A systems integrator fits out paint booths for railway works. It needs a painting robot arm that travels on a floor track beside a parked wagon and sprays one side of it. Painters do this today from platforms, in solvent vapour. Each machine is ordered for one customer's booth. The next booth may be longer or shorter, and that must not mean a new design. It is a premium product: a stopped booth costs the customer more than a dearer machine.

The air is a Zone 1 explosive atmosphere, full of overspray. The gun takes one paint hose and one air hose of 8 mm, a 6 mm trigger hose and a 4 mm earth wire. None of these may drag on wet paint. Protective covers are changed weekly by people standing on the floor.

The maker is a special-machine builder with machining, fabrication and assembly shops. Its usual suppliers cover foundry, forging, moulding, gears, heat treatment, coating, textiles, electronics and drives.

| Need | Target or limit |
|---|---|
| Volume | 12 a year |
| Painted side | 20 m long, 0.5 to 4.3 m above the floor |
| Covered from one stop | 3 m of length at any height, nozzle 250 mm off |
| Move to the next stop, 3 m | 5 s at most |
| Payload | 15 kg, on ISO 9409-1-63-4-M6 |
| Path repeats within | 1 mm |
| Floor strip | 24 x 1.1 m; wagon side 1.9 m from its near edge |
| Longest rigid piece through the door | 2.5 m |
| Whole machine on the floor | 6.5 t at most |
| Covers, machine parked | no higher than 1.9 m |
| Supply | 400 V, mean draw 6 kW |

**Design reasoning**

**How high the shoulder must stand**

The hard point is the top corner of a 3 m strip. I put the arm's first axis 190 mm outside the strip's near edge, so the wagon's side is 1,710 mm away. The nozzle stands 250 mm off, and gun and wrist take another 380 mm. The wrist therefore works 1,080 mm out and up to 1,500 mm along the track, which is 1,850 mm level from the first axis.

I choose an arm of 1,400 + 1,500 mm. On a fixed stand, the 1.9 m limit on covers keeps the shoulder at or below about 1.66 m, because the skirt's top is 242 mm above it. At 4.3 m the arm then has √(2.9² − 2.64²) = 1.2 m of level reach, which is too little. A longer arm would need over 3.2 m, and J2 is already the tightest axis. A higher stand puts the covers out of reach.

So the arm rides on a lift of 1,000 mm. Its shoulder stands at 1.43 m when parked and 2.43 m when raised. At the top it has √(2.9² − 1.87²) = 2.2 m of level reach.

**Track and carriage**

With 3 m strips on a 20 m side, the outer stops are 17 m apart. The carriage and its stopping room use 2.3 m of track. Nine sections of 2.1 m give 16.6 m of travel and ten give 18.7 m, so I take ten. Each section passes the door, and another booth gets more or fewer of them.

I estimate 540 kg for the loaded arm, 240 kg for its bracket and 680 kg for column and carriage. With the arm stretched toward the wagon, the overturning moment is about 5.4 kN m. Over a gauge of 480 mm that is 11 kN up and down, against 7 kN of weight per rail. The far rail is pulled upward, so plain wheels lose. Six recirculating blocks on size 45 profile rails hold both ways.

The near beam sees about 18 kN. Even with all of it in the middle of the 1,050 mm between sleepers, a 100 x 250 x 5 hollow section bends 0.08 mm. A 10 mm wall would add a tonne and break the mass limit.

The sections are welded from S355. Their rail seats are milled afterwards, which leaves a ridge that locates master rail and rack. End plates are bolted and dowelled, and the rails bridge the joints. Jack screws level the sleepers.

The 3 kW travel motor drives a 20-tooth pinion through 10:1. It gives 9.5 × 10 / 0.0398 = 2.4 kN before losses. At 2.27 kN the 1.46 t reaches 1 m/s in 0.64 s, so 3 m takes about 3.6 s. The brake gives 4.0 kN and stops the carriage in 0.18 m plus its delay, inside the 430 mm before the buffers.

The cable chain is fed at mid-travel. Fed from one end, it would be about 9 m longer.

**Lift**

The lift carries 780 kg, or 7.7 kN. A trapezoidal screw would hold that by itself, but at about 30% efficiency it needs 2.6 kW at 0.1 m/s, nearly the whole motor. I use a 50 x 10 ball screw hung from a thrust bearing, so its loaded length is in tension. The same 3 kW motor on 5:1 gives about 25 kN. A ball screw runs back, so the motor has a brake: holding takes 2.4 N m at the motor, and the brake has 16. A bronze safety nut follows the ball nut.

The column is a folded 8 mm channel, open toward the wagon. The screw hangs inside it, behind a cover and two brushes, and the nut arm's two legs pass through the slots. The stretched arm, held up at the screw, puts about 8 kN m on blocks 445 mm apart. That is 9 kN on each of four, which are rated at 77.6 kN.

**Main arm axes**

J1 and J2 use the same hollow 150:1 cycloidal reducer, with the cables through its 60 mm bore. At full stretch J2 carries roughly 90 kg at 0.8 m, 70 at 1.75, 15 at 2.95 and the payload at 3.15, which is 2.8 kN m. The reducer is rated at 3,136 N m. J3 sees about 0.7 kN m against 0.95 from its drive.

Base and turret are ductile iron. Everything beyond J2 is swung, so lower arm, elbow, gear case and wrist bodies are cast in A356. Twelve a year justifies sand patterns but no dies. Cores form the chambers in lower arm and elbow, where a welded arm would need gas-tight seams round its bored flanges.

**Sparks and hoses**

Flameproof motors in the arm would add weight where it costs most. The six arm motors are ordinary servos in chambers kept under clean air, and only the travel and lift motors are flameproof. Power stays off until 600 L/min has flowed for two minutes. That makes ten changes if the chambers hold no more than 120 L.

The hoses stay outside these chambers. They are clipped under the cloth as far as the elbow, then run through the middle of forearm and wrist. In a wrist with square axes the hose bend changes as the wrist tilts. I set each wrist axis at 60° to the next, so each bend stays at 60° in every pose. The 22 mm sleeve bends at a radius of 66 mm. Each bend starts 66 × tan 30° = 38 mm from its crossing, so two fit in the 120 mm between crossings. The four lines fill half of its 19 mm bore.

Motors at the wrist would sit in the way and eat payload. They stand round the hoses in the elbow and drive three nested steel tubes of 70, 50 and 35 mm. Each has 16:1 planetary and 2.5:1 spur gearing. With its centre 100 mm ahead of the flange, the payload asks about 39 N m of J4, which has 86, and 24 of J5, which has 80. At J6's 80 N m limit the small bevel gear's splines see 80 / 0.01675 / 6 / (1.5 × 10) = 53 MPa.

The bevel teeth are milled, since six gears a machine do not pay for special cutters. They are then case-hardened, and shims set their backlash. Both wrist bodies are the same piece, so they share a pattern.

**Building and servicing it**

The track is levelled first, then carriage, column and bracket go on. Base, turret and lower arm follow. Elbow drive, forearm and wrist are built on the bench and bolted on as one. The hose sleeve is threaded from the elbow, and its front cuff is screwed on afterwards because it would not pass the bends. The cloth comes in separate pieces held by straps, hook-and-loop and elastic. The arm motors' supply cables end on a strip on a hatch under the base, reached with the lift raised. Whoever works there is under 780 kg that one brake holds, so a steel prop is set between deck and bracket before the hatch is opened. It is 990 mm of 50 x 50 x 4 hollow section, kept on the column's side by two screws like the hatch's. With the lift at the top, the prop is stood over one of the deck's small rubber buffers, which keeps its foot in place. The lift is then lowered 65 mm from outside the booth, until the bracket's lower edge sits in the notches at the prop's top. There the 7.7 kN rests on two 4 mm walls under a 23 mm plate, at 42 MPa.

**Check against the brief**

- Painted side: length and top met. Travel is 18.7 m where 17 is needed, and the wrist passes 4.3 m. The lowest band is to be tested with the next line.
- 3 m from one stop: reach is met at the top corners, 2.2 m for 1.85. At sill height straight opposite the base, the covered elbow comes within about 0.1 m of the wagon, so that pose is to be tested.
- Next stop: met by calculation, 3.6 s.
- Payload: not shown yet. J2 holds 2.8 kN m on estimated masses against 3.1 from its drive, under a tenth to spare, so the masses must first be worked out from the model; full acceleration at full stretch is to be tested. The flange has the standard's screw holes, pilot bore and pin hole, but is 130 mm outside instead of 80. It needs an 80 mm step, unless the buyer, still to be asked, can do without.
- Repeating within 1 mm: open. Where the load on the wrist reverses, the 0.08 mm play in the spur gears' splines can move the nozzle 0.9 mm at J4 and as much again at J5. The sum with all backlash must be worked out and the splines tightened to suit, then the path tested.
- Floor strip: met, 21.05 x 0.94 m on the floor; overhead, the lift motor reaches 1.07 m from the near edge.
- Longest rigid piece: met, 2.13 m, an end section with its stop.
- Mass: 5.6 t estimated, to be weighed.
- Covers: met, about 1.75 m with the lower arm laid level.
- Supply: 400 V met; mean draw to be tested.
- Zone 1: purge volume and certification to be tested.
- Hoses: met for the one set given. The 27 mm wrist bore has no room for a second paint hose.
- Volume: the processes suit twelve a year. Cost: not costed.

Some weak spots stay open. The travel rails are bare and rely on the blocks' scrapers; brass scrapers for dried paint must be added ahead of them. J2 to J6 have no hard stops, only the controller's limits; before release J2 and J3 need buffered stops, and J4 to J6 safety-rated limits. After a fault the arm could swing into someone beside it well inside those limits, where no stop would help. So each booth door gets an intrinsically safe switch, delivered with the cabinet and wired into its stop circuit: an open door cuts the drives and closes the brakes. Shutting the door doesn't start them again; that takes a reset button outside the booth, pressed once the booth is seen to be empty. No machine may be released until every door's switch has been tried. Switches and cabinet belong to the booth and are not in the model. The wrist axes cannot all run at full speed together: their sum would ask 8,700 rpm of J6's motor, which allows 5,000. The controller must therefore hold that sum to 750° a second. The lower arm's thick reducer flanges may hide shrinkage, so the first casting is X-rayed there.

design.py (build123d, millimetres) builds the pieces and their assembly, and ends with product, the parts list, where each made piece names the folder of its shop programs. Its other words: bodies: what moves as one, the first standing still; joins: how the copies of a body hold; joints: a tree, each at 0 in the pose drawn; loops: pins that close a linkage; couples: gears, screws, belts and cables; cables: drawn only; order: each copy with the way it comes from, and how far; show: about six seconds of the product at work; stands: false if it is held, hung or bolted down; mounted: what a wall, door or bench holds; slings: cloth or cord fast to two bodies; bends: pressed aside as the other moves; yearly: how many are made in a year; spec: the ratings, loads, sizes and flows of such a product; drives: what moves each axis; tools: tool points with their payload; tolerances: datums, sizes and fits that matter, by piece. Part 1 of 5:

FILE: design.py
"""Eight-axis wagon painting robot: floor track, lift column, and a six-axis hollow-wrist arm in a cloth cover."""
from collections import namedtuple
from contextlib import contextmanager
from functools import cache
from math import acos, atan2, cos, degrees, hypot, pi, radians, sin, tan

from build123d import *


# ---------------------------------------------------------------- main sizes and the pose
J1_X, BASE_Z = -560, 780  # the arm's foot, with the lift down
SHOULDER, LOWER_ARM, FOREARM = 650, 1400, 1500  # foot to J2, J2 to J3, J3 to the wrist
WRIST_BEND, WRIST_LINK = 60, 120  # angle between wrist axes, distance between their crossings
FOREARM_DIP, J4_POSE, J5_POSE, J6_POSE = 40, -30, -101.25, 101.25
LIFT_STROKE = 1000
TRAVEL = (-4100, 14600)
FIT, LARGE_FIT = 0.04, 0.1  # clearance of a pilot or slip fit, taken off the shaft
TIGHT = 0.012  # interference of a bearing's journal
BOND_GAP = 0.3  # on the diameter of a socket that is bonded with epoxy
LEAD_IN, EDGE_BREAK, DEBURR = 0.8, 0.5, 0.3  # cut edges are broken on the machine, or deburred by hand before painting
GASKET_SHEET, GASKET, LID = 2, 1.6, 5  # gaskets of the purged chambers, free and squeezed, and their flat covers
STOCK, LIGHT_STOCK, SPOT_FACE, DRAFT = 4, 3, 2, 1.5  # sand castings: stock on iron and on aluminium, depth of spot faces, draft

S355, S235, IRON, A356, AL6061 = "structural steel S355", "mild steel S235", "ductile iron", "aluminium A356", "aluminium 6061-T6"
GEAR_STEEL, NBR = "case-hardening steel 16MnCr5", "rubber NBR"
BLUE, DARK_BLUE, BLACK, IVORY = "#0f5fb4 paint", "#1c1670 paint", "#15171c paint", "#e6e3d6 paint"

# Metric threads: pitch, clearance hole, socket head diameter, key
THREAD = {3: (0.5, 3.4, 5.5, 2.5), 4: (0.7, 4.5, 7, 3), 5: (0.8, 5.5, 8.5, 4), 6: (1, 6.6, 10, 5), 8: (1.25, 9, 13, 6),
          10: (1.5, 11, 16, 8), 12: (1.75, 13.5, 18, 10), 16: (2, 17.5, 24, 14), 20: (2.5, 22, 30, 17)}
BLIND = {5: 14, 6: 14, 8: 20, 10: 26, 12: 26, 16: 34}  # depth of a blind tapped hole
Bolts = namedtuple("Bolts", "size length points standard", defaults=["ISO4762"])
Dowels = namedtuple("Dowels", "size length points")
CENTRE = ((0, 0),)
UP = (Align.CENTER, Align.CENTER, Align.MIN)
CUT = Mode.SUBTRACT

PIECES = {}


def made(name, material, finish, **more):
    """Lists the function's piece as made in the shop."""
    PIECES[name] = {"folder": name.lower().replace(" ", "_"), "material": material, "finish": finish, **more}
    return cache


def bought(name, sold_as, material, finish, grams=None, **more):
    """Lists the function's piece as bought."""
    PIECES[name] = {"bought": sold_as, "material": material, "finish": finish, **({"grams": grams} if grams else {}), **more}
    return cache


# ---------------------------------------------------------------- faces, patterns and features
def top(z, x=0):
    return Plane((x, 0, z), (1, 0, 0), (0, 0, 1))


def under(z, x=0):
    return Plane((x, 0, z), (1, 0, 0), (0, 0, -1))


def right(x, z=0):
    return Plane((x, 0, z), (0, 1, 0), (1, 0, 0))


def left(x, z=0):
    return Plane((x, 0, z), (0, -1, 0), (-1, 0, 0))


def front(y, z=0):
    return Plane((0, y, z), (1, 0, 0), (0, -1, 0))


def back(y, z=0):
    return Plane((0, y, z), (-1, 0, 0), (0, 1, 0))


def polar(radius, angle):
    return radius * cos(radians(angle)), radius * sin(radians(angle))


def circle_of(diameter, count, start=0.0):
    return tuple(polar(diameter / 2, start + 360 * k / count) for k in range(count))


def grid(xs, ys):
    return tuple((x, y) for x in xs for y in ys)


def both(*sizes):
    return tuple(side * size for size in sizes for side in (-1, 1))


def row_of(pitch, count):
    return tuple(pitch * (k - (count - 1) / 2) for k in range(count))


def block(xs, ys, zs, mode=Mode.ADD):
    with Locations((xs[0], ys[0], zs[0])):
        Box(xs[1] - xs[0], ys[1] - ys[0], zs[1] - zs[0], align=Align.MIN, mode=mode)


def turned(*outline, on=Plane.XY, mode=Mode.ADD):
    """Revolves an outline of (diameter, z) about the normal of a face; a third number rounds the corner."""
    with BuildSketch(Plane(on.origin, on.x_dir, -on.y_dir)) as section:
        Polygon(*[(d / 2, z) for d, z, *_ in outline], align=None)
        for d, z, radius in (corner for corner in outline if len(corner) == 3):
            fillet(section.vertices().sort_by_distance((d / 2, z))[0], radius)
    revolve(section.sketch, Axis(on.origin, on.z_dir), mode=mode)


def ring(outside, inside, z0, z1, **more):
    turned((inside, z0), (outside, z0), (outside, z1), (inside, z1), **more)


def raised(outline, z0, z1, draft=0.0, mode=Mode.ADD):
    """Extrudes an outline from z0 to z1, narrowing by the draft."""
    return extrude(Pos(0, 0, z0) * outline if z1 > z0 else -(Pos(0, 0, z0) * outline).face(), abs(z1 - z0), taper=draft, mode=mode)


def round_root(part, z, radius=3):
    """Fillets a casting where its bosses rise from the face at z."""
    faces = part.faces().filter_by(Plane.XY).filter_by_position(Axis.Z, z - 0.01, z + 0.01)
    fillet([edge for face in faces for wire in face.inner_wires() for edge in wire.edges()], radius)


def break_edges(piece, size=EDGE_BREAK, axis=Axis.Z):
    """Chamfers the edges on both sides of a cut plate, or on both ends of a bar."""
    levels = piece.edges().group_by(axis)
    chamfer(levels[0] + levels[-1], size)


def break_mouths(plate, diameter, below=False):
    """Chamfers the holes of this diameter in one side of a plate."""
    circles = plate.edges().group_by(Axis.Z)[0 if below else -1].filter_by(GeomType.CIRCLE)
    chamfer(circles.filter_by(lambda edge: abs(2 * edge.radius - diameter) < 0.01), LEAD_IN)


def rounded(xs, ys, radius):
    with BuildSketch() as outline:
        with Locations((sum(xs) / 2, sum(ys) / 2)):
            RectangleRounded(xs[1] - xs[0], ys[1] - ys[0], radius)
    return outline.sketch


def bore(face, diameter, depth, points=CENTRE):
    with Locations(face), Locations(*points):
        Cylinder(diameter / 2, depth, align=(Align.CENTER, Align.CENTER, Align.MAX), mode=CUT)


def seat(face, diameter, depth):
    """A pilot bore or bearing seat with its lead-in."""
    turned((0, 0), (0, -depth), (diameter, -depth), (diameter, -LEAD_IN), (diameter + 2 * LEAD_IN, 0), on=face, mode=CUT)


def tapped(face, bolts, depth=None):
    bore(face, bolts.size, depth or BLIND[bolts.size], bolts.points)


def reamed(face, dowels, depth):
    bore(face, dowels.size, depth, dowels.points)


def counterbore(bolts):
    return THREAD[bolts.size][2] + (2 if bolts.size > 6 else 1)


def drilled(face, bolts, depth, sunk=0):
    """Clearance holes, counterbored if sunk."""
    bore(face, THREAD[bolts.size][1], depth, bolts.points)
    if sunk:
        bore(face, counterbore(bolts), sunk, bolts.points)


GREASE_THREAD, GREASE_PITCH, GREASE_TAPPED = 10, 1, 12


def grease_port(face, wall):
    """A tapped way through a cast wall; nipple and plug seal in their taper threads."""
    bore(face, GREASE_THREAD, GREASE_TAPPED)
    bore(face, GREASE_THREAD - GREASE_PITCH, wall)


def radial(diameter, angle, z):
    """A face that looks outward from a round wall."""
    return Plane((*polar(diameter / 2, angle), z), (0, 0, 1), (*polar(1, angle), 0))


def threads(face, bolts, depth):
    """The tapped holes of a bought unit."""
    return [{"male": False, "d": bolts.size, "pitch": THREAD[bolts.size][0], "from": face.from_local_coords((x, y, 0)),
             "to": face.from_local_coords((x, y, -depth))} for x, y in bolts.points]


def thread(male, diameter, pitch, z0, z1):
    return [{"male": male, "d": diameter, "pitch": pitch, "from": [0, 0, z0], "to": [0, 0, z1]}]


KEY_HEIGHT, KEY_PLAY = 3, 0.12  # a motor's key has the sliding fit of DIN 6885 in its hub


def key_width(shaft):
    return 6 if shaft <= 22 else 8 if shaft <= 30 else 10 if shaft <= 38 else 12  # DIN 6885


def key(shaft, z0, z1, play=FIT):
    block((0, shaft / 2 + KEY_HEIGHT - 0.2), both((key_width(shaft) - play) / 2), (z0, z1))


def keyway(shaft, z0, z1):
    ring(shaft, 0, z0, z1, mode=CUT)
    block((0, shaft / 2 + KEY_HEIGHT), both(key_width(shaft) / 2), (z0, z1), CUT)


PRESSURE_ANGLE, BACKLASH = radians(20), 0.025  # off each gear's teeth; the pairs are lapped together after hardening


def half_tooth(module, teeth, radius):
    """Half the angle, in degrees, that an involute tooth takes at a radius."""
    slope = acos(min(1, module * teeth / 2 * cos(PRESSURE_ANGLE) / radius))
    return degrees((pi / 2 - BACKLASH / module) / teeth + tan(PRESSURE_ANGLE) - PRESSURE_ANGLE - tan(slope) + slope)


def spur_outline(module, teeth):
    """An involute gear with a tooth on +x."""
    pitch = module * teeth / 2
    root, tip = pitch - 1.25 * module, pitch + module
    foot = max(root, pitch * cos(PRESSURE_ANGLE))

    def flank(radius, side, tooth=0.0):
        return polar(radius, 360 * tooth / teeth + side * half_tooth(module, teeth, radius))

    with BuildLine() as tooth:
        for side in (-1, 1):
            ThreePointArc(flank(foot, side), flank((foot + tip) / 2, side), flank(tip, side))
            if foot > root:
                Line(flank(root, side), flank(foot, side))
        ThreePointArc(flank(tip, -1), flank(tip, 0), flank(tip, 1))
        ThreePointArc(flank(root, 1), flank(root, 0, 0.5), flank(root, -1, 1))
    with BuildSketch() as outline:
        make_face([edge.rotate(Axis.Z, 360 * k / teeth) for k in range(teeth) for edge in tooth.edges()])
    return outline.sketch


def lid(outline, bolts, thickness, opening=None):
    """A flat cover, or with an opening its gasket."""
    with BuildPart() as plate:
        raised(outline, 0, thickness)
        if opening:
            raised(opening, 0, thickness, mode=CUT)
        drilled(top(thickness), bolts, thickness)
    return plate.part


def disc(diameter):
    with BuildSketch() as outline:
        Circle(diameter / 2)
    return outline.sketch


Tube = namedtuple("Tube", "w h wall length")


def box_tube(tube, on):
    """A length of hollow section, centred on a face."""
    with BuildSketch(on) as section:
        RectangleRounded(tube.w, tube.h, 2 * tube.wall)
        RectangleRounded(tube.w - 2 * tube.wall, tube.h - 2 * tube.wall, tube.wall, mode=CUT)
    extrude(section.sketch, tube.length / 2, both=True)


# ---------------------------------------------------------------- standard parts
@cache
def make_screw(standard, size, length):
    _, _, head, flats = THREAD[size]
    shank = [(0, -length), (size - 1.2, -length), (size, 0.6 - length), (size, 0)]
    with BuildPart() as screw:
        if standard == "ISO4017":
            turned(*shank, (0, 0))
            with BuildSketch():
                RegularPolygon(head / 2, 6, major_radius=False)
            extrude(amount=0.625 * size)
        else:
            if standard == "ISO7380":
                high, flats = 0.55 * size, flats - 1
                turned(*shank, (1.75 * size, 0), (1.75 * size, 0.2 * high), (1.4 * size, 0.65 * high), (0.85 * size, high), (0, high))
            else:
                high = size
                turned(*shank, (head, 0), (head, 0.9 * high), (head - 0.2 * size, high), (0, high))
            with BuildSketch(top(high)):
                RegularPolygon(flats / 2, 6, major_radius=False)
            extrude(amount=-0.55 * high, mode=CUT)
    return screw.part


@cache
def make_dowel(size, length):
    with BuildPart() as pin:
        turned((0, 0), (size - 1, 0), (size, 0.5), (size, length - 0.5), (size - 1, length), (0, length))
    return pin.part


@cache
def make_diamond_pin(size, length):
    """Its head is pressed in; its free end slides, and bears on two lands only, on its y axis."""
    head, shank, neck = size + 0.03, size - 0.015, length - 1.5 * size
    with BuildPart() as pin:
        turned((0, 0), (size - 1, 0), (shank, 0.5), (shank, neck - 1), (size - 1, neck), (head, neck + 1), (head, length - 0.5), (size - 1, length), (0, length))
        with BuildSketch() as relief:
            Circle(size)
            Polygon((0.35 * size, 0), (0, 0.7 * size), (-0.35 * size, 0), (0, -0.7 * size), align=None, mode=CUT)
        extrude(relief.sketch, neck, mode=CUT)
    return pin.part


@cache
def make_spring_pin(size, length):
    """It is 0.5 oversize when free, and is drawn nearly shut."""
    outside, inside = size + 0.08, 0.6 * size
    with BuildPart() as pin:
        turned((inside, 0), (size - 0.6, 0), (outside, 0.3), (outside, length - 0.3), (size - 0.6, length), (inside, length))
        block(both(0.15), (0, size), (0, length), CUT)
    return pin.part


@cache
def make_set_screw(size, length):
    with BuildPart() as screw:
        turned((0, -length), (size - 1.2, -length), (size, 0.6 - length), (size, 0), (0, 0))
        with BuildSketch():
            RegularPolygon(size / 4, 6, major_radius=False)
        extrude(amount=-0.4 * length, mode=CUT)
    return screw.part


@bought("Grease plug", "taper screw plug DIN906 M10x1, steel, hexagon socket 5", S235, "blackened steel", 4, threads=thread(True, GREASE_THREAD, GREASE_PITCH, 0, -8))
def make_grease_plug():
    return make_set_screw(GREASE_THREAD, 8)


@bought("Grease nipple", "grease nipple M10x1, DIN 71412 A, straight", "steel", "zinc steel", 6, threads=thread(True, GREASE_THREAD, GREASE_PITCH, 0, -5.5))
def make_grease_nipple():
    with BuildPart() as nipple:
        turned((0, -5.5), (GREASE_THREAD - 1.2, -5.5), (GREASE_THREAD, -4.9), (GREASE_THREAD, 3), (6, 3), (4.9, 4.4), (4.9, 5.8), (6.5, 6.8), (6.5, 7.9), (3.2, 10.5), (0, 10.5))
        with BuildSketch():
            RegularPolygon(5.5, 6, major_radius=False, rotation=30)
        extrude(amount=3)
        bore(under(-5.5), 2.5, 8.5)
    return nipple.part


WASHERS = {12: (24, 13, 2.5), 16: (30, 17, 3)}  # ISO 7089, hardened: outside, bore, thickness


@cache
def make_washer(size):
    outside, inside, thickness = WASHERS[size]
    with BuildPart() as washer:
        ring(outside, inside, 0, thickness)
    return washer.part


@cache
def make_o_ring(inside, cord):
    with BuildPart() as seal:
        Torus((inside + cord) / 2, cord / 2)
    return seal.part


Bearing = namedtuple("Bearing", "bore outside width sold_as")
BEARINGS = {15: Bearing(15, 32, 9, "BEARING 6002"), 25: Bearing(25, 52, 15, "BEARING 6205"),
            35: Bearing(35, 55, 10, "thin section bearing 6907-2RS, 35 x 55 x 10, radial, 10.9 kN, static 7.8 kN"),
            50: Bearing(50, 72, 12, "thin section bearing 6910-2RS, 50 x 72 x 12, radial, 14.5 kN, static 11.7 kN"),
            70: Bearing(70, 90, 10, "thin section bearing 6814, 70 x 90 x 10, radial, 12.1 kN, static 11.9 kN")}


@cache
def make_bearing_ring(size, outer):
    """One ring of a ball bearing; the row of balls is a ridge on the inner ring."""
    inside, outside, width, sold_as = BEARINGS[size]
    pitch, ball, middle = (inside + outside) / 2, (outside - inside) / 8, width / 2
    rim, track = (outside, pitch + 0.2) if outer else (inside, pitch - 0.2)
    land = pitch + (ball if outer else -ball)
    ridge = [(track + 2 * ball, middle)] if outer else [(track + ball, middle - ball / 2), (track + 2 * ball, middle), (track + ball, middle + ball / 2)]
    with BuildPart() as race:
        if sold_as.startswith("BEARING"):  # shielded
            ring(rim, inside + 0.32 * (outside - inside) + 0.6 * outer, 0, width)
        else:
            turned((rim, 0), (land, 0), (land, middle - ball / 2), *ridge, (land, middle + ball / 2), (land, width), (rim, width))
    return race.part


# Servo motors: the flange's face lies on z = 0, the shaft points to +z and both sockets to -x
Servo = namedtuple("Servo", "frame pilot bolts length shaft reach kg finish sold_as")
SERVO_FLANGE, SERVO_PILOT, SHAFT_SCREW = 12, 4, Bolts(6, 16, CENTRE)
SHORT_SHAFT = "robot version, keyed shaft made to order"
SERVOS = {
    "Axis": Servo(142, 130, Bolts(10, 25, circle_of(165, 4, 45)), 300, 24, 50, 19, BLUE, "flameproof AC servo motor 400 V 3 kW 9.5 N m 3000 rpm, 24 V brake 16 N m, absolute encoder"),
    "J1": Servo(130, 110, Bolts(8, 25, circle_of(145, 4, 45)), 220, 24, 28, 11, BLACK, f"AC servo motor 400 V 3 kW 9.5 N m 3000 rpm, 24 V brake 16 N m, absolute encoder, {SHORT_SHAFT} 24 x 28"),
    "J2": Servo(180, 114.3, Bolts(12, 25, circle_of(200, 4, 45)), 260, 28, 28, 24, BLACK, f"AC servo motor 400 V 4.4 kW 28 N m 1500 rpm, 3000 at most, 24 V brake 44 N m, absolute encoder, {SHORT_SHAFT} 28 x 28"),
    "J3": Servo(110, 95, Bolts(8, 25, circle_of(130, 4, 45)), 220, 22, 28, 8, BLACK, f"AC servo motor 400 V 2.5 kW 8 N m 3000 rpm, 24 V brake 12 N m, absolute encoder, {SHORT_SHAFT} 22 x 28"),
    "Wrist": Servo(80, 70, Bolts(5, 20, circle_of(90, 4, 45)), 160, 19, 28, 3.2, BLACK, "AC servo motor 400 V 750 W 2.4 N m 3000 rpm, 5000 at most, 24 V brake 3.2 N m, absolute encoder"),
    "J6": Servo(80, 70, Bolts(5, 20, circle_of(90, 4, 45)), 140, 19, 28, 2.6, BLACK, "AC servo motor 400 V 400 W 1.27 N m 3000 rpm, 5000 at most, 24 V brake 1.5 N m, absolute encoder"),
}
SERVO_PARTS = {"stator": 0.62, "rotor": 0.2, "brake": 0.15, "encoder": 0.03}  # shares of the mass
STATOR_END, BRAKE_END = 0.6, 0.78  # shares of the length
SOCKET_TIPS, SOCKET, SOCKETS_ON_STATOR = {"Axis": 88, "J1": 53, "J2": 104, "J3": 47, "Wrist": 50, "J6": 50}, 36, {"Axis": 0.5, "J2": 0.3}  # from the axis; share of the length


def servo_kind(axis):
    return axis if axis in SERVOS else "Wrist"


def servo_socket(kind, side):
    """Where the power (side -1) or encoder (side 1) plug sits."""
    servo = SERVOS[kind]
    along = SOCKETS_ON_STATOR.get(kind, (1 + BRAKE_END) / 2)
    return -SOCKET_TIPS[kind], side * 0.12 * servo.frame, -along * servo.length


def servo_sockets(kind):
    for side in (-1, 1):
        ring(0.18 * SERVOS[kind].frame, 0, 0, SOCKET, on=Plane(servo_socket(kind, side), (0, 1, 0), (1, 0, 0)))


@cache
def make_servo_part(kind, part):
    servo = SERVOS[kind]
    case, gap, cap = servo.frame - 4, 0.55 * servo.frame, servo.frame - 2 if "flameproof" in servo.sold_as else 0.6 * servo.frame
    stator_end, brake_end = -STATOR_END * servo.length, -BRAKE_END * servo.length
    with BuildPart() as motor:
        if part == "stator":
            raised(rounded(both(servo.frame / 2), both(servo.frame / 2), 8), -SERVO_FLANGE, 0)
            ring(case, 0, stator_end, -SERVO_FLANGE)
            turned((0, 0), (servo.pilot - FIT, 0), (servo.pilot - FIT, SERVO_PILOT - 0.5), (servo.pilot - 1, SERVO_PILOT), (0, SERVO_PILOT))
            if kind in SOCKETS_ON_STATOR:
                servo_sockets(kind)
            ring(gap + 1.6, 0, stator_end + 8, -SERVO_FLANGE, mode=CUT)
            ring(servo.shaft + 0.1, 0, stator_end, SERVO_PILOT, mode=CUT)
            drilled(top(0), servo.bolts, SERVO_FLANGE)
        elif part == "rotor":
            ring(servo.shaft - FIT, 0, brake_end - 10, servo.reach)
            ring(gap, 0, stator_end + 10, -SERVO_FLANGE - 2)
            ring(0.7 * case, 0, stator_end - 6, stator_end - 1)  # brake disc
            key(servo.shaft, SERVO_PILOT + 4, servo.reach - 2, KEY_PLAY)
            tapped(top(servo.reach), SHAFT_SCREW, 16)
        elif part == "brake":
            turned((0.7 * case + 2, stator_end), (case - 2, stator_end), (case, stator_end - 1), (case, brake_end + 4), (case - 8, brake_end),
                   (servo.shaft + 2, brake_end), (servo.shaft + 2, stator_end - 6.3), (0.7 * case + 2, stator_end - 6.3))
        else:
            turned((0, brake_end), (0, -servo.length), (cap - 8, -servo.length), (cap, 4 - servo.length), (cap, brake_end))
            if kind not in SOCKETS_ON_STATOR:
                servo_sockets(kind)
            ring(gap, 0, 8 - servo.length, brake_end, mode=CUT)
    return motor.part


def servo_seat(face, kind, through, depth):
    """Pilot, shaft hole and tapped holes for a servo motor."""
    seat(face, SERVOS[kind].pilot, SERVO_PILOT + 1)
    bore(face, through, depth)
    tapped(face, SERVOS[kind].bolts, min(depth, BLIND[SERVOS[kind].bolts.size], 22))


def input_hub(kind, diameter, length):
    """The keyed hub and sun pinion by which a motor drives a bought gearbox; z = 0 is the motor's face."""
    servo = SERVOS[kind]
    with BuildPart() as hub:
        ring(diameter, 0, SERVO_PILOT + 2, length)
        keyway(servo.shaft, SERVO_PILOT + 2, servo.reach)
    return hub.part


def buffer(diameter, height, stud, length):
    with BuildPart() as pad:
        turned((0, -length), (stud, -length), (stud, 0), (diameter, 0), (diameter, height - 8), (diameter - 12, height), (0, height))
    return pad.part


# ---------------------------------------------------------------- track: ten welded sections
RAIL_PITCH = 105  # of the holes in a profile rail of size 45
SECTION, SECTIONS = 20 * RAIL_PITCH, 10
FIRST_SECTION = -2 * SECTION  # its middle
SECTION_GAP = 2  # between the seats, covers and troughs of two sections
SECTION_RUN = SECTION - SECTION_GAP
JOINT_PLATE, JOINT_WIDTH, JOINT_WINDOW = 15, 570, (both(70), (50, 200))  # the sections are bolted and dowelled face to face
JOINT_BOLTS, JOINT_THREADS = (Bolts(12, 35, grid([x], (40, 210))) for x in both(140))
JOINT_DOWELS = Dowels(12, 2 * JOINT_PLATE, grid(both(140), [125]))
SLEEPER_Y, SLEEPER_X = both(SECTION / 4), (-370, 570)
FLOOR_PLATE, FLOOR_PLATE_WIDTH, SLEEPER, SLEEPER_WIDTH = 25, 160, 20, 140
ANCHORS = Bolts(20, 40, ((-330, -32), (330, 32)), "ISO4017")
JACKS = Bolts(20, 40, ((-330, 32), (330, -32)), "ISO4017")
BEAM, BEAM_X = Tube(100, 250, 5, SECTION - 2 * JOINT_PLATE), 230
CROSSPIECE = Tube(80, 80, 6, 2 * BEAM_X - BEAM.w)
SLEEPER_TOP = FLOOR_PLATE + SLEEPER
BEAM_TOP = SLEEPER_TOP + BEAM.h
SEAT, SEAT_BAR = 19.8, 25  # milled after welding; what is left of the bar is the shoulder that rail and rack lie against
SEAT_TOP = BEAM_TOP + SEAT
GAUGE, RAIL_SEAT_WIDTH, RACK_SEAT_X = 480, 50, (-270, -150)
RAIL_WIDTH, RAIL_HEIGHT, RAIL_WAIST, RAIL_SINK = 45, 38, 33, 17  # profile rail, size 45
RAIL_BOLTS, END_RAIL_BOLTS = (Bolts(12, 35, grid([0], row_of(RAIL_PITCH, length // RAIL_PITCH))) for length in (SECTION, SECTION // 2))
BLOCK_WIDTH, BLOCK_LENGTH, BLOCK_STEEL, BLOCK_TOP, BLOCK_GAP = 86, 139, 97, 70, 9.5
BLOCK_BOLTS = Bolts(10, 40, grid(both(30), both(30)))
RACK_PITCH, RACK_SIZE, RACK_X, TRAVEL_TEETH = 12.5, 39, -155, 20  # circular pitch (module 4), section, pitch line
RACK_MODULE = RACK_PITCH / pi
RACK_BOLTS, RACK_SINK = Bolts(10, 40, grid([-21], row_of(2 * RAIL_PITCH, 10))), 13  # from the pitch line
DATUM_RIDGE = ((RAIL_WIDTH - GAUGE) / 2, RACK_X + RACK_MODULE - RACK_SIZE)  # between the master rail and the rack
PINION_X = RACK_X + RACK_MODULE * TRAVEL_TEETH / 2 + 0.1
TREAD_X, TREAD = (-146, 210), 4
TREAD_BOLTS = Bolts(6, 10, grid((-120, 120), SLEEPER_Y), "ISO7380")
TROUGH_X, TROUGH_LIP, TROUGH_RIM, TROUGH_SHEET = (406, 566), 326, 170, 2
TROUGH_HEIGHT = BEAM.h + TREAD
TROUGH_MIDDLE, TROUGH_HOLES = sum(TROUGH_X) / 2, both(30)
TROUGH_BOLTS = Bolts(6, 10, grid([TROUGH_MIDDLE + x for x in TROUGH_HOLES], SLEEPER_Y), "ISO7380")
# The travel chain is fed at mid-travel. Its upper run glides on the lower one, and beyond the fixed end on glide rails
TRAVEL_CHAIN_WIDTH, TRAVEL_CHAIN_HEIGHT, TRAVEL_CHAIN_CHEEK, TRAVEL_CHAIN_FOOT = 150, 80, 12, 3
FIXED_END_Y, FIXED_END_RUN = FIRST_SECTION + 4 * SECTION + SLEEPER_Y[1], (-100, 520)  # over a sleeper; from its pivot to the first glide rail
MOVING_END_Y, MOVING_END_RUN, TRAVEL_LOOP_Y = -740, (-60, 40), -2950
FIXED_END_BOLTS, MOVING_END_BOLTS = Bolts(6, 16, grid(TROUGH_HOLES, [0])), Bolts(6, 12, grid(TROUGH_HOLES, both(20)))
GLIDE_SHEET, GLIDE_LIP, GLIDE_BOLTS = 2, (24, 8), Bolts(6, 12, TROUGH_BOLTS.points)
END_STOP, END_STOP_HEIGHT, END_BUFFERS = 25, 420, Bolts(12, 18, grid(both(BEAM_X), [366]))
END_STOP_WIDTH, END_RELIEF = 580, (265, END_STOP_HEIGHT)  # the relief clears the ends of rails and rack
END_STOP_HOLES = Bolts(12, END_STOP, grid(both(150), (60, 230)))  # to hold and to lift it
FEED_BOX, FEED_BOX_FOOT, BULKHEAD_X, BOX_BOLTS = (100, 240, 70), 3, 24, Bolts(6, 16, grid(TROUGH_HOLES, [-140]))
FEED_BOX_Y = FIXED_END_Y + SECTION / 2 - BOX_BOLTS.points[0][1]
EARTH = {"carriage": Bolts(6, 10, ((340, -430),)), "bracket": Bolts(6, 10, ((125, 127), (420, -250)))}
GUIDE = "profile rail and carriage 45, standard, 77.6 kN"
RACK_SET = "rack and pinion set, pitch 12.5, teeth hardened and ground, quality 6, cut and drilled to drawing"
TRAVEL_CHAIN = "gliding energy chain, conductive polyamide, pitch 91, 80 x 150, 114 links, with steel end brackets"


def moved(bolts, x=0, y=0):
    return bolts._replace(points=tuple((u + x, v + y) for u, v in bolts.points))


def over_sleeper(bolts):
    return bolts._replace(points=tuple((x, 0) for x, y in bolts.points if y > 0))


def repeated(bolts, points):
    return bolts._replace(points=tuple((u + x, v + y) for x, y in points for u, v in bolts.points))


@made("Floor plate", S235, BLACK)
def make_floor_plate():
    with BuildPart() as plate:
        block(SLEEPER_X, both(FLOOR_PLATE_WIDTH / 2), (0, FLOOR_PLATE))
        chamfer(plate.edges(), DEBURR)
        tapped(top(FLOOR_PLATE), ANCHORS, FLOOR_PLATE)
    return plate.part


@made("Sleeper", S355, BLACK)
def make_sleeper():
    with BuildPart() as bar:
        block(SLEEPER_X, both(SLEEPER_WIDTH / 2), (0, SLEEPER))
        chamfer(bar.edges(), DEBURR)
        drilled(top(SLEEPER), ANCHORS, SLEEPER)
        tapped(top(SLEEPER), JACKS, SLEEPER)
        tapped(top(SLEEPER), over_sleeper(TROUGH_BOLTS))
    return bar.part


@made("Track beam", S355, BLACK)
def make_track_beam():
    with BuildPart() as beam:
        box_tube(BEAM, front(0))
    return beam.part


@made("Crosspiece", S355, BLACK)
def make_crosspiece():
    with BuildPart() as tube:
        box_tube(CROSSPIECE, right(0))
        tapped(top(CROSSPIECE.h / 2), over_sleeper(TREAD_BOLTS), CROSSPIECE.wall)
    return tube.part


@made("Joint plate", S355, BLACK)
def make_joint_plate():
    """Two screws go in from each side; the dowel holes are reamed through both plates with the seats in line."""
    with BuildPart() as plate:
        raised(rounded(both(JOINT_WIDTH / 2), (0, BEAM.h), 3), 0, JOINT_PLATE)
        raised(rounded(*JOINT_WINDOW, 20), 0, JOINT_PLATE, mode=CUT)
        break_edges(plate, DEBURR)
        drilled(top(JOINT_PLATE), JOINT_BOLTS, JOINT_PLATE)
        tapped(top(JOINT_PLATE), JOINT_THREADS, JOINT_PLATE)
        reamed(top(JOINT_PLATE), JOINT_DOWELS, JOINT_PLATE)
    return plate.part


@made("Rail seat", S355, BLACK)
def make_rail_seat():
    """Its rail is set parallel to the master rail by the carriage."""
    with BuildPart() as bar:
        block(both(RAIL_SEAT_WIDTH / 2), both(SECTION_RUN / 2), (0, SEAT))
        tapped(top(SEAT), RAIL_BOLTS, SEAT)
    return bar.part


@made("Rack seat", S355, BLACK)
def make_rack_seat():
    with BuildPart() as bar:
        block(RACK_SEAT_X, both(SECTION_RUN / 2), (0, SEAT))
        block(DATUM_RIDGE, both(SECTION_RUN / 2), (SEAT, SEAT_BAR))
        tapped(top(SEAT, -GAUGE / 2), RAIL_BOLTS, SEAT)
        tapped(top(SEAT, RACK_X), RACK_BOLTS, SEAT)
    return bar.part


def rail_bar(length, play=0.0, mode=Mode.ADD):
    wide, waist, high = RAIL_WIDTH / 2 + play, RAIL_WAIST / 2 + play, RAIL_HEIGHT
    side = [(wide, 0), (wide, 0.45 * high), (waist, 0.58 * high), (waist, 0.68 * high), (wide, 0.8 * high), (wide, high - 2), (wide - 2, high + play)]
    with BuildSketch(front(0)) as section:
        Polygon(*side, *[(-x, z) for x, z in reversed(side)], align=None)
    extrude(section.sketch, length / 2, both=True, mode=mode)


def profile_rail(length, bolts):
    with BuildPart() as rail:
        rail_bar(length)
        drilled(top(RAIL_HEIGHT), bolts, RAIL_HEIGHT, RAIL_SINK)
    return rail.part


@bought("Travel rail", GUIDE, "bearing steel", "ground steel", 21800)
def make_travel_rail():
    return profile_rail(SECTION, RAIL_BOLTS)


@bought("End rail", GUIDE, "bearing steel", "ground steel", 10900)
def make_end_rail():
    """Half a length, so that the others bridge the joints of the sections; without it the blocks run off."""
    return profile_rail(SECTION / 2, END_RAIL_BOLTS)


@bought("Guide block", GUIDE, "bearing steel", "blackened steel", 2730, threads=threads(top(BLOCK_TOP), BLOCK_BOLTS, 17))
def make_guide_block():
    with BuildPart() as runner:
        block(both(BLOCK_WIDTH / 2), both(BLOCK_STEEL / 2), (BLOCK_GAP, BLOCK_TOP))
        block(both(BLOCK_WIDTH / 2 - 1), both(BLOCK_LENGTH / 2), (BLOCK_GAP, BLOCK_TOP - 3))  # end caps with scrapers
        rail_bar(BLOCK_LENGTH, 0.08, CUT)
        tapped(top(BLOCK_TOP), BLOCK_BOLTS, 17)
    return runner.part


@bought("Rack", RACK_SET, "hardened steel", "blackened steel", 22000)
def make_rack():
    """The pitch line is the y axis, with a gap at y = 0."""
    tip, root = RACK_MODULE, -1.25 * RACK_MODULE
    gap = [(x, side * (RACK_PITCH / 4 + x * tan(PRESSURE_ANGLE))) for side, x in ((-1, tip), (-1, root), (1, root), (1, tip))]
    teeth = [(x, y + middle) for middle in row_of(RACK_PITCH, round(SECTION / RACK_PITCH) + 1) for x, y in gap][2:-2]
    with BuildPart() as rack:
        with BuildSketch():
            Polygon((tip - RACK_SIZE, -SECTION / 2), (root, -SECTION / 2), *teeth, (root, SECTION / 2), (tip - RACK_SIZE, SECTION / 2), align=None)
        extrude(amount=RACK_SIZE)
        drilled(top(RACK_SIZE), RACK_BOLTS, RACK_SIZE, RACK_SINK)
    return rack.part


@made("Tread cover", S235, "#17688f paint")
def make_tread_cover():
    with BuildPart() as cover:
        raised(rounded(TREAD_X, both(SECTION_RUN / 2), 3), 0, TREAD)
        break_edges(cover, DEBURR)
        drilled(top(TREAD), TREAD_BOLTS, TREAD)
    return cover.part


@made("Cable trough", S235, DARK_BLUE, inside=BLACK)
def make_cable_trough():
    t = TROUGH_SHEET
    with BuildPart() as trough:
        with BuildSketch(front(0)):
            with BuildLine():
                FilletPolyline((TROUGH_LIP, TROUGH_HEIGHT - t / 2), (TROUGH_X[0] + t / 2, TROUGH_HEIGHT - t / 2), (TROUGH_X[0] + t / 2, t / 2),
                               (TROUGH_X[1] - t / 2, t / 2), (TROUGH_X[1] - t / 2, TROUGH_RIM), radius=1.5 * t)
            trace(line_width=t)
        extrude(amount=SECTION_RUN / 2, both=True)
        runs = trough.edges().filter_by(Axis.Y)
        chamfer(runs.group_by(Axis.X)[0] + runs.filter_by_position(Axis.Z, TROUGH_RIM - t, TROUGH_RIM + t), EDGE_BREAK)
        break_edges(trough, DEBURR, Axis.Y)
        drilled(top(t), TROUGH_BOLTS, t)
    return trough.part


@bought("Glide rail", "glide rail for a chain trough, 80 x 150, galvanised channel with PE-UHMW strips", "steel", BLACK, 12000)
def make_glide_rail():
    half, run = TRAVEL_CHAIN_WIDTH / 2, both(SECTION_RUN / 2)
    with BuildPart() as rail:
        block(both(half), run, (0, TRAVEL_CHAIN_HEIGHT))
        block(both(half - GLIDE_SHEET), run, (GLIDE_SHEET, TRAVEL_CHAIN_HEIGHT - GLIDE_LIP[1]), CUT)
        block(both(half - GLIDE_LIP[0]), run, (GLIDE_SHEET, TRAVEL_CHAIN_HEIGHT), CUT)
        drilled(top(GLIDE_SHEET, -TROUGH_MIDDLE), GLIDE_BOLTS, GLIDE_SHEET)
    return rail.part


def travel_chain_end(run, bolts):
    """An end bracket with the chain's last link; of the links between the two ends only the edges are drawn."""
    half, r, inside = TRAVEL_CHAIN_WIDTH / 2, TRAVEL_CHAIN_HEIGHT / 2, both(TRAVEL_CHAIN_WIDTH / 2 - TRAVEL_CHAIN_CHEEK)
    with BuildPart() as bracket:
        block(both(half), run, (0, 2 * r))
        ring(2 * r - 2, 0, -half, half, on=Plane((0, run[0], r), (0, 1, 0), (1, 0, 0)))
        block(inside, (run[0] - r, run[1]), (TRAVEL_CHAIN_FOOT, 2 * r), CUT)
        block(inside, (run[0] - r, run[0]), (0, r), CUT)
        block(inside, (run[0], run[0] + 25), (2 * r - 8, 2 * r))  # stay
        drilled(top(TRAVEL_CHAIN_FOOT), bolts, TRAVEL_CHAIN_FOOT)
    return bracket.part


@bought("Travel chain fixed end", TRAVEL_CHAIN, "polyamide", "black plastic", 3000)
def make_travel_chain_fixed_end():
    return travel_chain_end(FIXED_END_RUN, FIXED_END_BOLTS)


@bought("Travel chain moving end", TRAVEL_CHAIN, "polyamide", "black plastic", 700)
def make_travel_chain_moving_end():
    return travel_chain_end(MOVING_END_RUN, MOVING_END_BOLTS)


@made("End stop", S355, BLACK)
def make_end_stop():
    with BuildPart() as plate:
        raised(rounded(both(END_STOP_WIDTH / 2), (0, END_STOP_HEIGHT), 10), 0, END_STOP)
        tapped(top(END_STOP), END_BUFFERS, END_STOP)
        drilled(top(END_STOP), END_STOP_HOLES, END_STOP)
        block(both(END_STOP_WIDTH), END_RELIEF, (END_STOP - SECTION_GAP, END_STOP), CUT)
    return plate.part


@bought("Large buffer", "rubber crane buffer 80 x 63, stud M12, 400 J, 40 kN", "rubber", "black rubber", 450, threads=thread(True, 12, 1.75, 0, -END_BUFFERS.length))
def make_large_buffer():
    return buffer(80, 63, END_BUFFERS.size, END_BUFFERS.length)


@bought("Travel buffer", "rubber crane buffer 100 x 80, stud M12, 800 J, 63 kN", "rubber", "black rubber", 900, threads=thread(True, 12, 1.75, 0, -END_BUFFERS.length))
def make_travel_buffer():
    return buffer(100, 80, END_BUFFERS.size, END_BUFFERS.length)


@bought("Connector box", "Ex e connector box 400 V 41 A with a separate Ex i compartment, and an open hose bulkhead beside it", "stainless steel", BLACK, 2400)
def make_connector_box():
    """It lies inside a glide rail, under the chain's upper run."""
    wide, long, high = FEED_BOX
    with BuildPart() as box:
        raised(rounded((-wide / 2, BULKHEAD_X - 2), both(long / 2), 2), 0, high)
        block((BULKHEAD_X, wide / 2), (-long / 2, FEED_BOX_FOOT - long / 2), (0, high))
        block(both(wide / 2), (-long / 2 - 35, -long / 2 + 10), (0, FEED_BOX_FOOT))
        drilled(top(FEED_BOX_FOOT), BOX_BOLTS, FEED_BOX_FOOT)
    return box.part


@bought("Earth stud", "brass earth stud M6 with nuts, toothed lock washers and ring terminal", "brass", "brass", 14, threads=thread(True, 6, 1, 0, -10))
def make_earth_stud():
    with BuildPart() as stud:
        ring(6, 0, -10, 16)
        with BuildSketch(top(0), top(7)):
            RegularPolygon(5, 6, major_radius=False)
        extrude(amount=5)
        ring(13, 0, 5, 7)
    return stud.part


# ---------------------------------------------------------------- carriage and travel drive
DECK_X, DECK_LENGTH, DECK = (-290, 508), 1240, 38  # faced from plate 40; as wide as the mill takes
DECK_Z = SEAT_TOP + BLOCK_TOP
DECK_TOP = DECK_Z + DECK
TRAVEL_BLOCKS = grid(both(GAUGE / 2), row_of(400, 3))
DECK_BOLTS, DECK_SINK = repeated(BLOCK_BOLTS, TRAVEL_BLOCKS), 11
PINION_Y, TRAVEL_RATIO = 475, 10
TRAVEL_BOX, TRAVEL_BOX_FLANGE, TRAVEL_BOX_PILOT, TRAVEL_SHAFT, TRAVEL_SHAFT_REACH = 130, 14, 130, 40, 104
TRAVEL_BOX_BOLTS = Bolts(10, 35, circle_of(180, 4))
PINION_WIDTH, PINION_ROOM, PINION_SCREW = 40, (134, 20), Bolts(10, 25, CENTRE)
FOOT_X, FOOT_WIDTH, FOOT = (95, 565), 540, 23  # faced from plate 25
FOOT_BOLTS = moved(Bolts(16, 50, grid(row_of(120, 4), both(240))), 302)
FOOT_DOWELS = Dowels(12, 40, ((182, -240), (422, 240)))
COMB_X, COMB_Y, COMB_HEIGHT, COMB = 370, (-618, -502), 92, 5
# A flag trips the switch 5 past each end of travel and holds it up to the buffers, 430 further; from 1 m/s the carriage stops in 300
TRAVEL_SWITCH, SWITCH_THREAD, SWITCH_NOSE, SWITCH_TAIL, FLAG = (150, 585), 12, 45, 25, (480, 77, 8)
STRIKER, STRIKER_SIZE = 20, 104
TOW_PLATE, TOW_Y, TOW_BOLTS = 10, (MOVING_END_Y + MOVING_END_RUN[0], -420), Bolts(10, 25, grid((-56, 4), (-490, -440)))
GUARD, GUARD_X, GUARD_REACH, GUARD_GAP = 5, (-190, -30), 85, 7  # four plates under the deck keep fingers from the pinion
GUARD_OVER_RACK, GUARD_OVER_TREAD = BLOCK_TOP - RACK_SIZE - GUARD_GAP, DECK_Z - BEAM_TOP - TREAD - GUARD_GAP
TRAVEL_GEARBOX = "planetary gearbox size 142, 10 to 1, 300 N m"


@made("Deck", S355, "#0e2f4a paint")
def make_deck():
    with BuildPart() as deck:
        raised(rounded(DECK_X, both(DECK_LENGTH / 2), 20), 0, DECK)
        break_edges(deck)
        drilled(top(DECK), DECK_BOLTS, DECK, DECK_SINK)
        break_mouths(deck, counterbore(DECK_BOLTS))
        tapped(top(DECK), FOOT_BOLTS, DECK)
        reamed(top(DECK), FOOT_DOWELS, DECK)
        drive = Plane((PINION_X, PINION_Y, DECK))
        seat(drive, TRAVEL_BOX_PILOT, DECK)
        bore(under(0), *PINION_ROOM, [(PINION_X, -PINION_Y)])
        tapped(drive, TRAVEL_BOX_BOLTS)
        tapped(top(DECK), LOW_BUFFERS)
        bore(top(DECK), SWITCH_THREAD, DECK, [TRAVEL_SWITCH])
        tapped(top(DECK, TROUGH_MIDDLE), TOW_BOLTS)
        tapped(top(DECK), EARTH["carriage"])
    return deck.part


@made("Tow plate", S355, "#0e2f4a paint")
def make_tow_plate():
    with BuildPart() as plate:
        raised(rounded(both(TRAVEL_CHAIN_WIDTH / 2), TOW_Y, 8), 0, TOW_PLATE)
        break_edges(plate)
        drilled(top(TOW_PLATE), TOW_BOLTS, TOW_PLATE)
        tapped(top(TOW_PLATE), moved(MOVING_END_BOLTS, y=MOVING_END_Y), TOW_PLATE)
    return plate.part


@made("Buffer striker", S355, "#0e2f4a paint")
def make_buffer_striker():
    with BuildPart() as plate:
        raised(rounded(both(STRIKER_SIZE / 2), both(STRIKER_SIZE / 2), 10), 0, STRIKER)
    return plate.part


@bought("Travel gearbox", TRAVEL_GEARBOX, "steel", BLUE, 10500, threads=threads(top(TRAVEL_BOX), SERVOS["Axis"].bolts, 16))
def make_travel_gearbox():
    frame = SERVOS["Axis"].frame
    with BuildPart() as case:
        turned((0, -12), (TRAVEL_BOX_PILOT - 2, -12), (TRAVEL_BOX_PILOT - FIT, -11), (TRAVEL_BOX_PILOT - FIT, 0), (204, 0), (204, TRAVEL_BOX_FLANGE),
               (frame - 4, TRAVEL_BOX_FLANGE), (frame - 4, TRAVEL_BOX), (0, TRAVEL_BOX))
        raised(rounded(both(frame / 2), both(frame / 2), 8), TRAVEL_BOX - 16, TRAVEL_BOX)
        turned((0, -12), (TRAVEL_SHAFT + 10.1, -12), (TRAVEL_SHAFT + 10.1, 19.9), (102, 19.9), (102, 65), (0, 65), mode=CUT)
        servo_seat(top(TRAVEL_BOX), "Axis", 46, TRAVEL_BOX - 65)
        drilled(top(TRAVEL_BOX_FLANGE), TRAVEL_BOX_BOLTS, TRAVEL_BOX_FLANGE)
    return case.part


@bought("Travel gearbox shaft", TRAVEL_GEARBOX, "steel", "ground steel", 3900, threads=threads(under(6 - TRAVEL_SHAFT_REACH), PINION_SCREW, 24))
def make_travel_gearbox_shaft():
    end, shoulder = 6 - TRAVEL_SHAFT_REACH, PINION_WIDTH - TRAVEL_SHAFT_REACH
    with BuildPart() as shaft:
        turned((0, end), (TRAVEL_SHAFT - FIT, end), (TRAVEL_SHAFT - FIT, shoulder), (TRAVEL_SHAFT + 10, shoulder), (TRAVEL_SHAFT + 10, 20), (100, 20), (100, 64.9), (0, 64.9))
        key(TRAVEL_SHAFT, end + 2, shoulder - 2)
        tapped(under(end), PINION_SCREW, 24)
    return shaft.part


@bought("Travel gearbox sun", TRAVEL_GEARBOX, "steel", "ground steel", 500)
def make_travel_gearbox_sun():
    return input_hub("Axis", 45, 65)


@bought("Travel pinion", RACK_SET, "hardened steel", "blackened steel", 1150)
def make_travel_pinion():
    with BuildPart() as pinion:
        raised(spur_outline(RACK_MODULE, TRAVEL_TEETH), 0, PINION_WIDTH)
        keyway(TRAVEL_SHAFT, 6, PINION_WIDTH)
        drilled(under(0), PINION_SCREW, 6)
    return pinion.part


@made("Pinion end guard", S235, BLACK)
def make_pinion_end_guard():
    (x0, x1), step_x, low = GUARD_X, RACK_SEAT_X[1] + GUARD_GAP, -GUARD_OVER_TREAD
    with BuildPart() as guard:
        with BuildSketch() as outline:
            Polygon((x0, 0), (x0, -GUARD_OVER_RACK), (step_x, -GUARD_OVER_RACK), (step_x, low), (x1, low), (x1, 0), align=None)
            fillet(outline.vertices().filter_by(lambda corner: corner.Y < 0), 3)
        extrude(amount=GUARD)
    return guard.part


def guard_strip(height):
    with BuildPart() as guard:
        raised(rounded(both(GUARD_REACH), (-height, 0), 2), 0, GUARD)
    return guard.part


@made("Pinion side guard", S235, BLACK)
def make_pinion_side_guard():
    return guard_strip(GUARD_OVER_RACK)


@made("Pinion back guard", S235, BLACK)
def make_pinion_back_guard():
    return guard_strip(GUARD_OVER_TREAD)


@bought("Limit switch", "inductive limit switch M12, range 4, NAMUR, Ex ia, 24 V", "stainless steel", "nickel", 35, threads=thread(True, SWITCH_THREAD, 1, 0, -SWITCH_NOSE))
def make_limit_switch():
    """It senses at the end of its thread; the lock nut sets its gap of 2."""
    with BuildPart() as switch:
        ring(SWITCH_THREAD, 0, -SWITCH_NOSE, SWITCH_TAIL)
        with BuildSketch():
            RegularPolygon(8.5, 6, major_radius=False)
        extrude(amount=4)
    return switch.part


@made("Switch flag", S235, BLACK)
def make_switch_flag():
    with BuildPart() as flag:
        raised(rounded(both(FLAG[0] / 2), (0, FLAG[1]), 2), 0, FLAG[2])
        break_edges(flag)
    return flag.part


# The lines to the arm: diameter, finish, and their places (across, up) in the travel chain and in the lift chain
Lead = namedtuple("Lead", "d finish travel lift", defaults=[None])
SHEATH, EX_I = "black rubber", "#4a8fd6 plastic"

CHAIN_LINES = {"J1": Lead(9, SHEATH, (-44, 0), (-37, -11)), "J3": Lead(9, SHEATH, (-33, 0), (-26, -11)), "J4": Lead(9, SHEATH, (-22, 0), (-15, -11)),
               "J5": Lead(9, SHEATH, (-11, 0), (-4, -11)), "J6": Lead(9, SHEATH, (0, 0), (7, -11)), "brakes": Lead(9, SHEATH, (11, 0), (18, -11)),
               "J2": Lead(13, SHEATH, (-15, -16), (33, -11)), "encoders": Lead(18, SHEATH, (4, -16), (-32, 9)), "Ex i": Lead(8, EX_I, (-20, 14), (-15, 9)),
               "purge": Lead(12, SHEATH, (37, -18), (-1, 9)), "paint": Lead(8, "yellow plastic", (37, -4), (13, 9)),
               "air": Lead(8, "black plastic", (37, 8), (25, 9)), "solvent": Lead(6, "white plastic", (37, 19), (36, 9))}
CHAIN_Y, COMB_Z = -560, 52


@made("Cable comb", S355, "#0e2f4a paint")
def make_cable_comb():
    with BuildPart() as comb:
        raised(rounded(COMB_Y, (0, COMB_HEIGHT), 2), 0, COMB)
        raised(Pos(CHAIN_Y, COMB_Z) * rounded(both(46), both(23), 5), 0, COMB, mode=CUT)
    return comb.part


@made("Comb grommet", NBR, "black rubber")
def make_comb_grommet():
    with BuildPart() as grommet:
        raised(rounded(both(56), both(35), 5), 0, COMB)
        for line in CHAIN_LINES.values():
            bore(top(COMB), line.d, COMB, [line.lift])
    return grommet.part


# ---------------------------------------------------------------- column and lift drive
COLUMN_X, COLUMN_WIDTH, COLUMN_WALL, COLUMN_BEND = (120, 350), 400, 8, 20
COLUMN_Z, COLUMN_HEIGHT = DECK_TOP + FOOT, 1640
HEAD_X, HEAD_WIDTH, HEAD = (50, 350), 420, 23  # faced from plate 25
SHIM = 1  # under the head and behind the steady; chosen at assembly to bring both in line with the rails
HEAD_Z = COLUMN_Z + COLUMN_HEIGHT + SHIM
HEAD_BAR, HEAD_BAR_X = (190, 40, 30), 220  # welded in the column's mouth
HEAD_BARS = grid([HEAD_BAR_X], both(COLUMN_WIDTH / 2 - COLUMN_WALL - HEAD_BAR[1] / 2))
HEAD_BAR_BOLTS, HEAD_BAR_DOWEL = Bolts(16, 50, grid(both(70), [0])), Dowels(12, 40, CENTRE)
HEAD_BOLTS, HEAD_DOWELS = repeated(HEAD_BAR_BOLTS, HEAD_BARS), repeated(HEAD_BAR_DOWEL, HEAD_BARS)
RIB_HEIGHT, RIB_TOP, RIB_FOOT, RIB, RIB_Y = 1600, 65, 200, 12, 130
RIB_OUTLINE = ((0, 0), (RIB_FOOT, 0), (RIB_TOP, RIB_HEIGHT), (0, RIB_HEIGHT))
RIB_WINDOW, RIB_WINDOW_AT = 70, (95, 60)  # for the cables
LIFT_GAUGE, LIFT_SEAT_WIDTH, LIFT_RAIL = 320, 90, 1600
LIFT_RAIL_X, LIFT_RAIL_Z = COLUMN_X[0] - SEAT, COLUMN_Z + COLUMN_HEIGHT / 2
LIFT_RAIL_BOLTS = Bolts(12, 35, grid([0], row_of(RAIL_PITCH, 15)))
SCREW_X, SCREW_D, SCREW_LEAD, SCREW_THREAD, LIFT_RATIO = 205, 50, 10, 1300, 5
THRUST_BORE, THRUST_D, THRUST_WIDTH, THRUST_PILOT = 40, 115, 46, 5
THRUST_BOLTS = Bolts(8, 60, circle_of(94, 8, 22.5))
THRUST_Z = HEAD_Z + THRUST_PILOT - THRUST_WIDTH
LOCK_NUT_D, LOCK_NUT, DRIVE_END, DRIVE_END_TOP = 62, 16, 28, 140
NUT_D, NUT_FLANGE_D, NUT_FLANGE, NUT_LENGTH, NUT_PILOT, SAFETY_NUT = 75, 110, 16, 93, 10, 40  # DIN 69051
NUT_BOLTS = Bolts(10, 35, circle_of(93, 6))
LIFT_BOX, LIFT_BOX_FLANGE, LIFT_BOX_PILOT, LIFT_BOX_AXIS, LIFT_BOX_REACH, LIFT_BOX_COVER = 152, 14, 72, 84, 195, 100
LIFT_BOX_BOLTS = Bolts(10, 35, grid(both(70), both(80)))
STEADY_X, STEADY_WIDTH, STEADY, STEADY_BORE = (-45, COLUMN_X[1] - COLUMN_WALL - SHIM - SCREW_X), 100, 30, 44
STEADY_Z = THRUST_Z - SCREW_THREAD - STEADY
STEADY_BOLTS = Bolts(10, 25, grid(both(30), [STEADY / 2]))
LOW_BUFFERS, TOP_BUFFERS = Bolts(8, 16, grid([16], both(230))), END_BUFFERS._replace(points=grid([SCREW_X], both(100)))
NUT_ARM_WIDTH, NUT_ARM, NUT_ARM_Z, NUT_ARM_BORE, NUT_ARM_LEG = 224, 99.2, 920, 56, 32  # ground from plate 100
# A sheet between the nut arm's legs, and a brush over each leg's slot, keep the spray from the screw
COLUMN_COVER, COLUMN_COVER_WIDTH, COVER_EAR = 3, NUT_ARM_WIDTH - 2 * NUT_ARM_LEG - 8, (268, 24)
COVER_END = COLUMN_HEIGHT / 2 - 2
COVER_BOLTS = Bolts(6, 10, grid(both(126), both(COVER_END - COVER_EAR[1] / 2)), "ISO7380")
SEAT_COVER_BOLTS = moved(COVER_BOLTS._replace(points=COVER_BOLTS.points[2:]), -LIFT_GAUGE / 2)
BRUSH = 4
NUT_SEAT = NUT_D + 1  # the nut finds its place on the screw before it is tightened
# The prop holds the raised lift while the hatch is open; it is kept on the column's side
PROP, PROP_SLOT, PROP_AT = Tube(50, 50, 4, 990), (38, 15), (285, 100)  # width and depth of its notches; its place along x, and above the column's foot
PROP_BOLTS = Bolts(6, 20, grid([0], (100, 890)))
LIFT_SWITCHES = Bolts(SWITCH_THREAD, SWITCH_NOSE, grid([55], (-SWITCH_THREAD / 2, NUT_ARM + LIFT_STROKE + SWITCH_THREAD / 2)))  # the nut arm's end covers them only past the stroke
STALK = ((0, 0), (14, 0), (14, 175), (58, 175), (58, 0), (72, 0), (72, 185), (100, 185), (100, 212), (20, 212), (-10, 240), (-10, 290),
         (-72, 290), (-72, 222), (0, 160))
STALK_PLATE, STALK_Y, SENSOR, SENSOR_AT = 10, -110, (76, 76, 50), (-41, 262)
SENSOR_BOLTS = Bolts(5, 16, grid(both(18), [0]))
BALL_SCREW = f"ball screw and nut 50 x 10 with wipers and safety nut, thread {SCREW_THREAD} long, 68 kN"
THRUST_BEARING = "flanged double-row angular contact thrust bearing 40 x 115 x 46, static 149 kN"
LIFT_GEARBOX = "right-angle bevel gearbox size 140, hollow shaft 28, 5 to 1, 220 N m"


@made("Column foot", S355, DARK_BLUE)
def make_column_foot():
    # It is bedded on the deck in levelling epoxy with the rails plumb; the epoxy is not listed
    with BuildPart() as plate:
        raised(rounded(FOOT_X, both(FOOT_WIDTH / 2), 15), 0, FOOT)
        break_edges(plate)
        drilled(top(FOOT), FOOT_BOLTS, FOOT)
        reamed(top(FOOT), FOOT_DOWELS, FOOT)
    return plate.part


@made("Column shell", S355, BLUE)
def make_column_shell():
    """A channel, open toward the wagon."""
    depth, half = COLUMN_X[1] - COLUMN_X[0], (COLUMN_WIDTH - COLUMN_WALL) / 2
    with BuildPart() as shell:
        with BuildSketch():
            with BuildLine():
                FilletPolyline((-depth, -half), (-COLUMN_WALL / 2, -half), (-COLUMN_WALL / 2, half), (-depth, half), radius=COLUMN_BEND + COLUMN_WALL / 2)
            trace(line_width=COLUMN_WALL)
        extrude(amount=COLUMN_HEIGHT, dir=(0, 0, 1))
        drilled(right(0, STEADY_Z - COLUMN_Z), STEADY_BOLTS, COLUMN_WALL)
        tapped(right(0, NUT_ARM_Z - COLUMN_Z), LIFT_SWITCHES, COLUMN_WALL)
        tapped(back(COLUMN_WIDTH / 2, PROP_AT[1]), moved(PROP_BOLTS, COLUMN_X[1] - PROP_AT[0]), COLUMN_WALL)
    return shell.part


@made("Column rib", S355, BLUE)
def make_column_rib():
    with BuildPart() as rib:
        with BuildSketch():
            Polygon(*RIB_OUTLINE, align=None)
        extrude(amount=RIB)
        bore(top(RIB), RIB_WINDOW, RIB, [RIB_WINDOW_AT])
        break_edges(rib)
    return rib.part


@made("Lift rail seat", S355, "#0b4a55 paint")
def make_lift_rail_seat():
    with BuildPart() as bar:
        block(both(LIFT_SEAT_WIDTH / 2), both(COLUMN_HEIGHT / 2), (0, SEAT))
        block((RAIL_WIDTH / 2, LIFT_SEAT_WIDTH / 2), both(COLUMN_HEIGHT / 2), (SEAT, SEAT_BAR))
        tapped(top(SEAT), LIFT_RAIL_BOLTS, SEAT)
        tapped(top(SEAT), SEAT_COVER_BOLTS)
    return bar.part


@made("Column cover", S235, "#0b4a55 paint")
def make_column_cover():
    with BuildSketch() as outline:
        Rectangle(COLUMN_COVER_WIDTH, 2 * COVER_END)
        with Locations(*grid([0], both(COVER_END - COVER_EAR[1] / 2))):
            Rectangle(*COVER_EAR)
        fillet(outline.vertices(), 2)
    return lid(outline.sketch, COVER_BOLTS, COLUMN_COVER)


@bought("Slot brush", "self-adhesive strip brush, conductive polyamide bristles 40 long", "polyamide", "black plastic", 180, flexible=True)
def make_slot_brush():
    """Its bristles are a plain leaf, left out where the nut arm's leg parts them."""
    root, run, leg = (LIFT_GAUGE - LIFT_SEAT_WIDTH) / 2 + 1, both(COVER_END - COVER_EAR[1] - 3), NUT_ARM_Z - LIFT_RAIL_Z
    with BuildPart() as brush:
        block((COLUMN_COVER_WIDTH / 2 + 0.5, root), run, both(0.75))
        block((0, root - 3), (leg - 14, leg + NUT_ARM + 1), both(BRUSH), CUT)
        block((root, COVER_EAR[0] / 2), run, both(BRUSH / 2))
    return brush.part


@made("Head bar", S355, BLUE)
def make_head_bar():
    long, wide, high = HEAD_BAR
    with BuildPart() as bar:
        block(both(long / 2), both(wide / 2), (0, high))
        tapped(top(high), HEAD_BAR_BOLTS, high)
        reamed(top(high), HEAD_BAR_DOWEL, high)
    return bar.part


@made("Head shim", S235, "blackened steel")
def make_head_shim():
    holes = HEAD_BAR_BOLTS._replace(points=HEAD_BAR_BOLTS.points + HEAD_BAR_DOWEL.points)
    return lid(rounded(both(HEAD_BAR[0] / 2), both(HEAD_BAR[1] / 2), 2), holes, SHIM)


@made("Column head", S355, BLUE)
def make_column_head():
    """It is set over the nut, with the bracket at the top of its stroke, and then dowelled."""
    with BuildPart() as plate:
        raised(rounded(HEAD_X, both(HEAD_WIDTH / 2), 15), 0, HEAD)
        break_edges(plate)
        seat(under(0, SCREW_X), THRUST_D, THRUST_PILOT)
        seat(top(HEAD, SCREW_X), LIFT_BOX_PILOT, HEAD)
        tapped(top(HEAD, SCREW_X), THRUST_BOLTS, HEAD)
        tapped(top(HEAD, SCREW_X), LIFT_BOX_BOLTS, HEAD)
        tapped(top(HEAD), TOP_BUFFERS, HEAD)
        drilled(top(HEAD), HEAD_BOLTS, HEAD)
        reamed(top(HEAD), HEAD_DOWELS, HEAD)
    return plate.part


@made("Sensor stalk", S355, "#1d3328 paint")
def make_sensor_stalk():
    with BuildPart() as stalk:
        with BuildSketch() as outline:
            Polygon(*STALK, align=None)
            fillet(outline.vertices().filter_by(lambda corner: corner.Y > 0), 5)
        extrude(amount=STALK_PLATE)
        drilled(top(STALK_PLATE), moved(SENSOR_BOLTS, *SENSOR_AT), STALK_PLATE)
    return stalk.part


@bought("Datum sensor", "laser distance sensor in flameproof case, 24 V", "aluminium", BLACK, 450, threads=threads(under(0), SENSOR_BOLTS, 10))
def make_datum_sensor():
    # It finds the wagon's end
    with BuildPart() as sensor:
        raised(rounded(both(SENSOR[0] / 2), both(SENSOR[1] / 2), 10), 0, SENSOR[2])
        chamfer(sensor.edges().group_by(Axis.Z)[-1], 3)
        turned((0, 0), (38, 0), (38, 6), (30, 6), (30, 2), (0, 2), on=left(-SENSOR[0] / 2, SENSOR[2] / 2))  # lens hood
        tapped(under(0), SENSOR_BOLTS, 10)
    return sensor.part
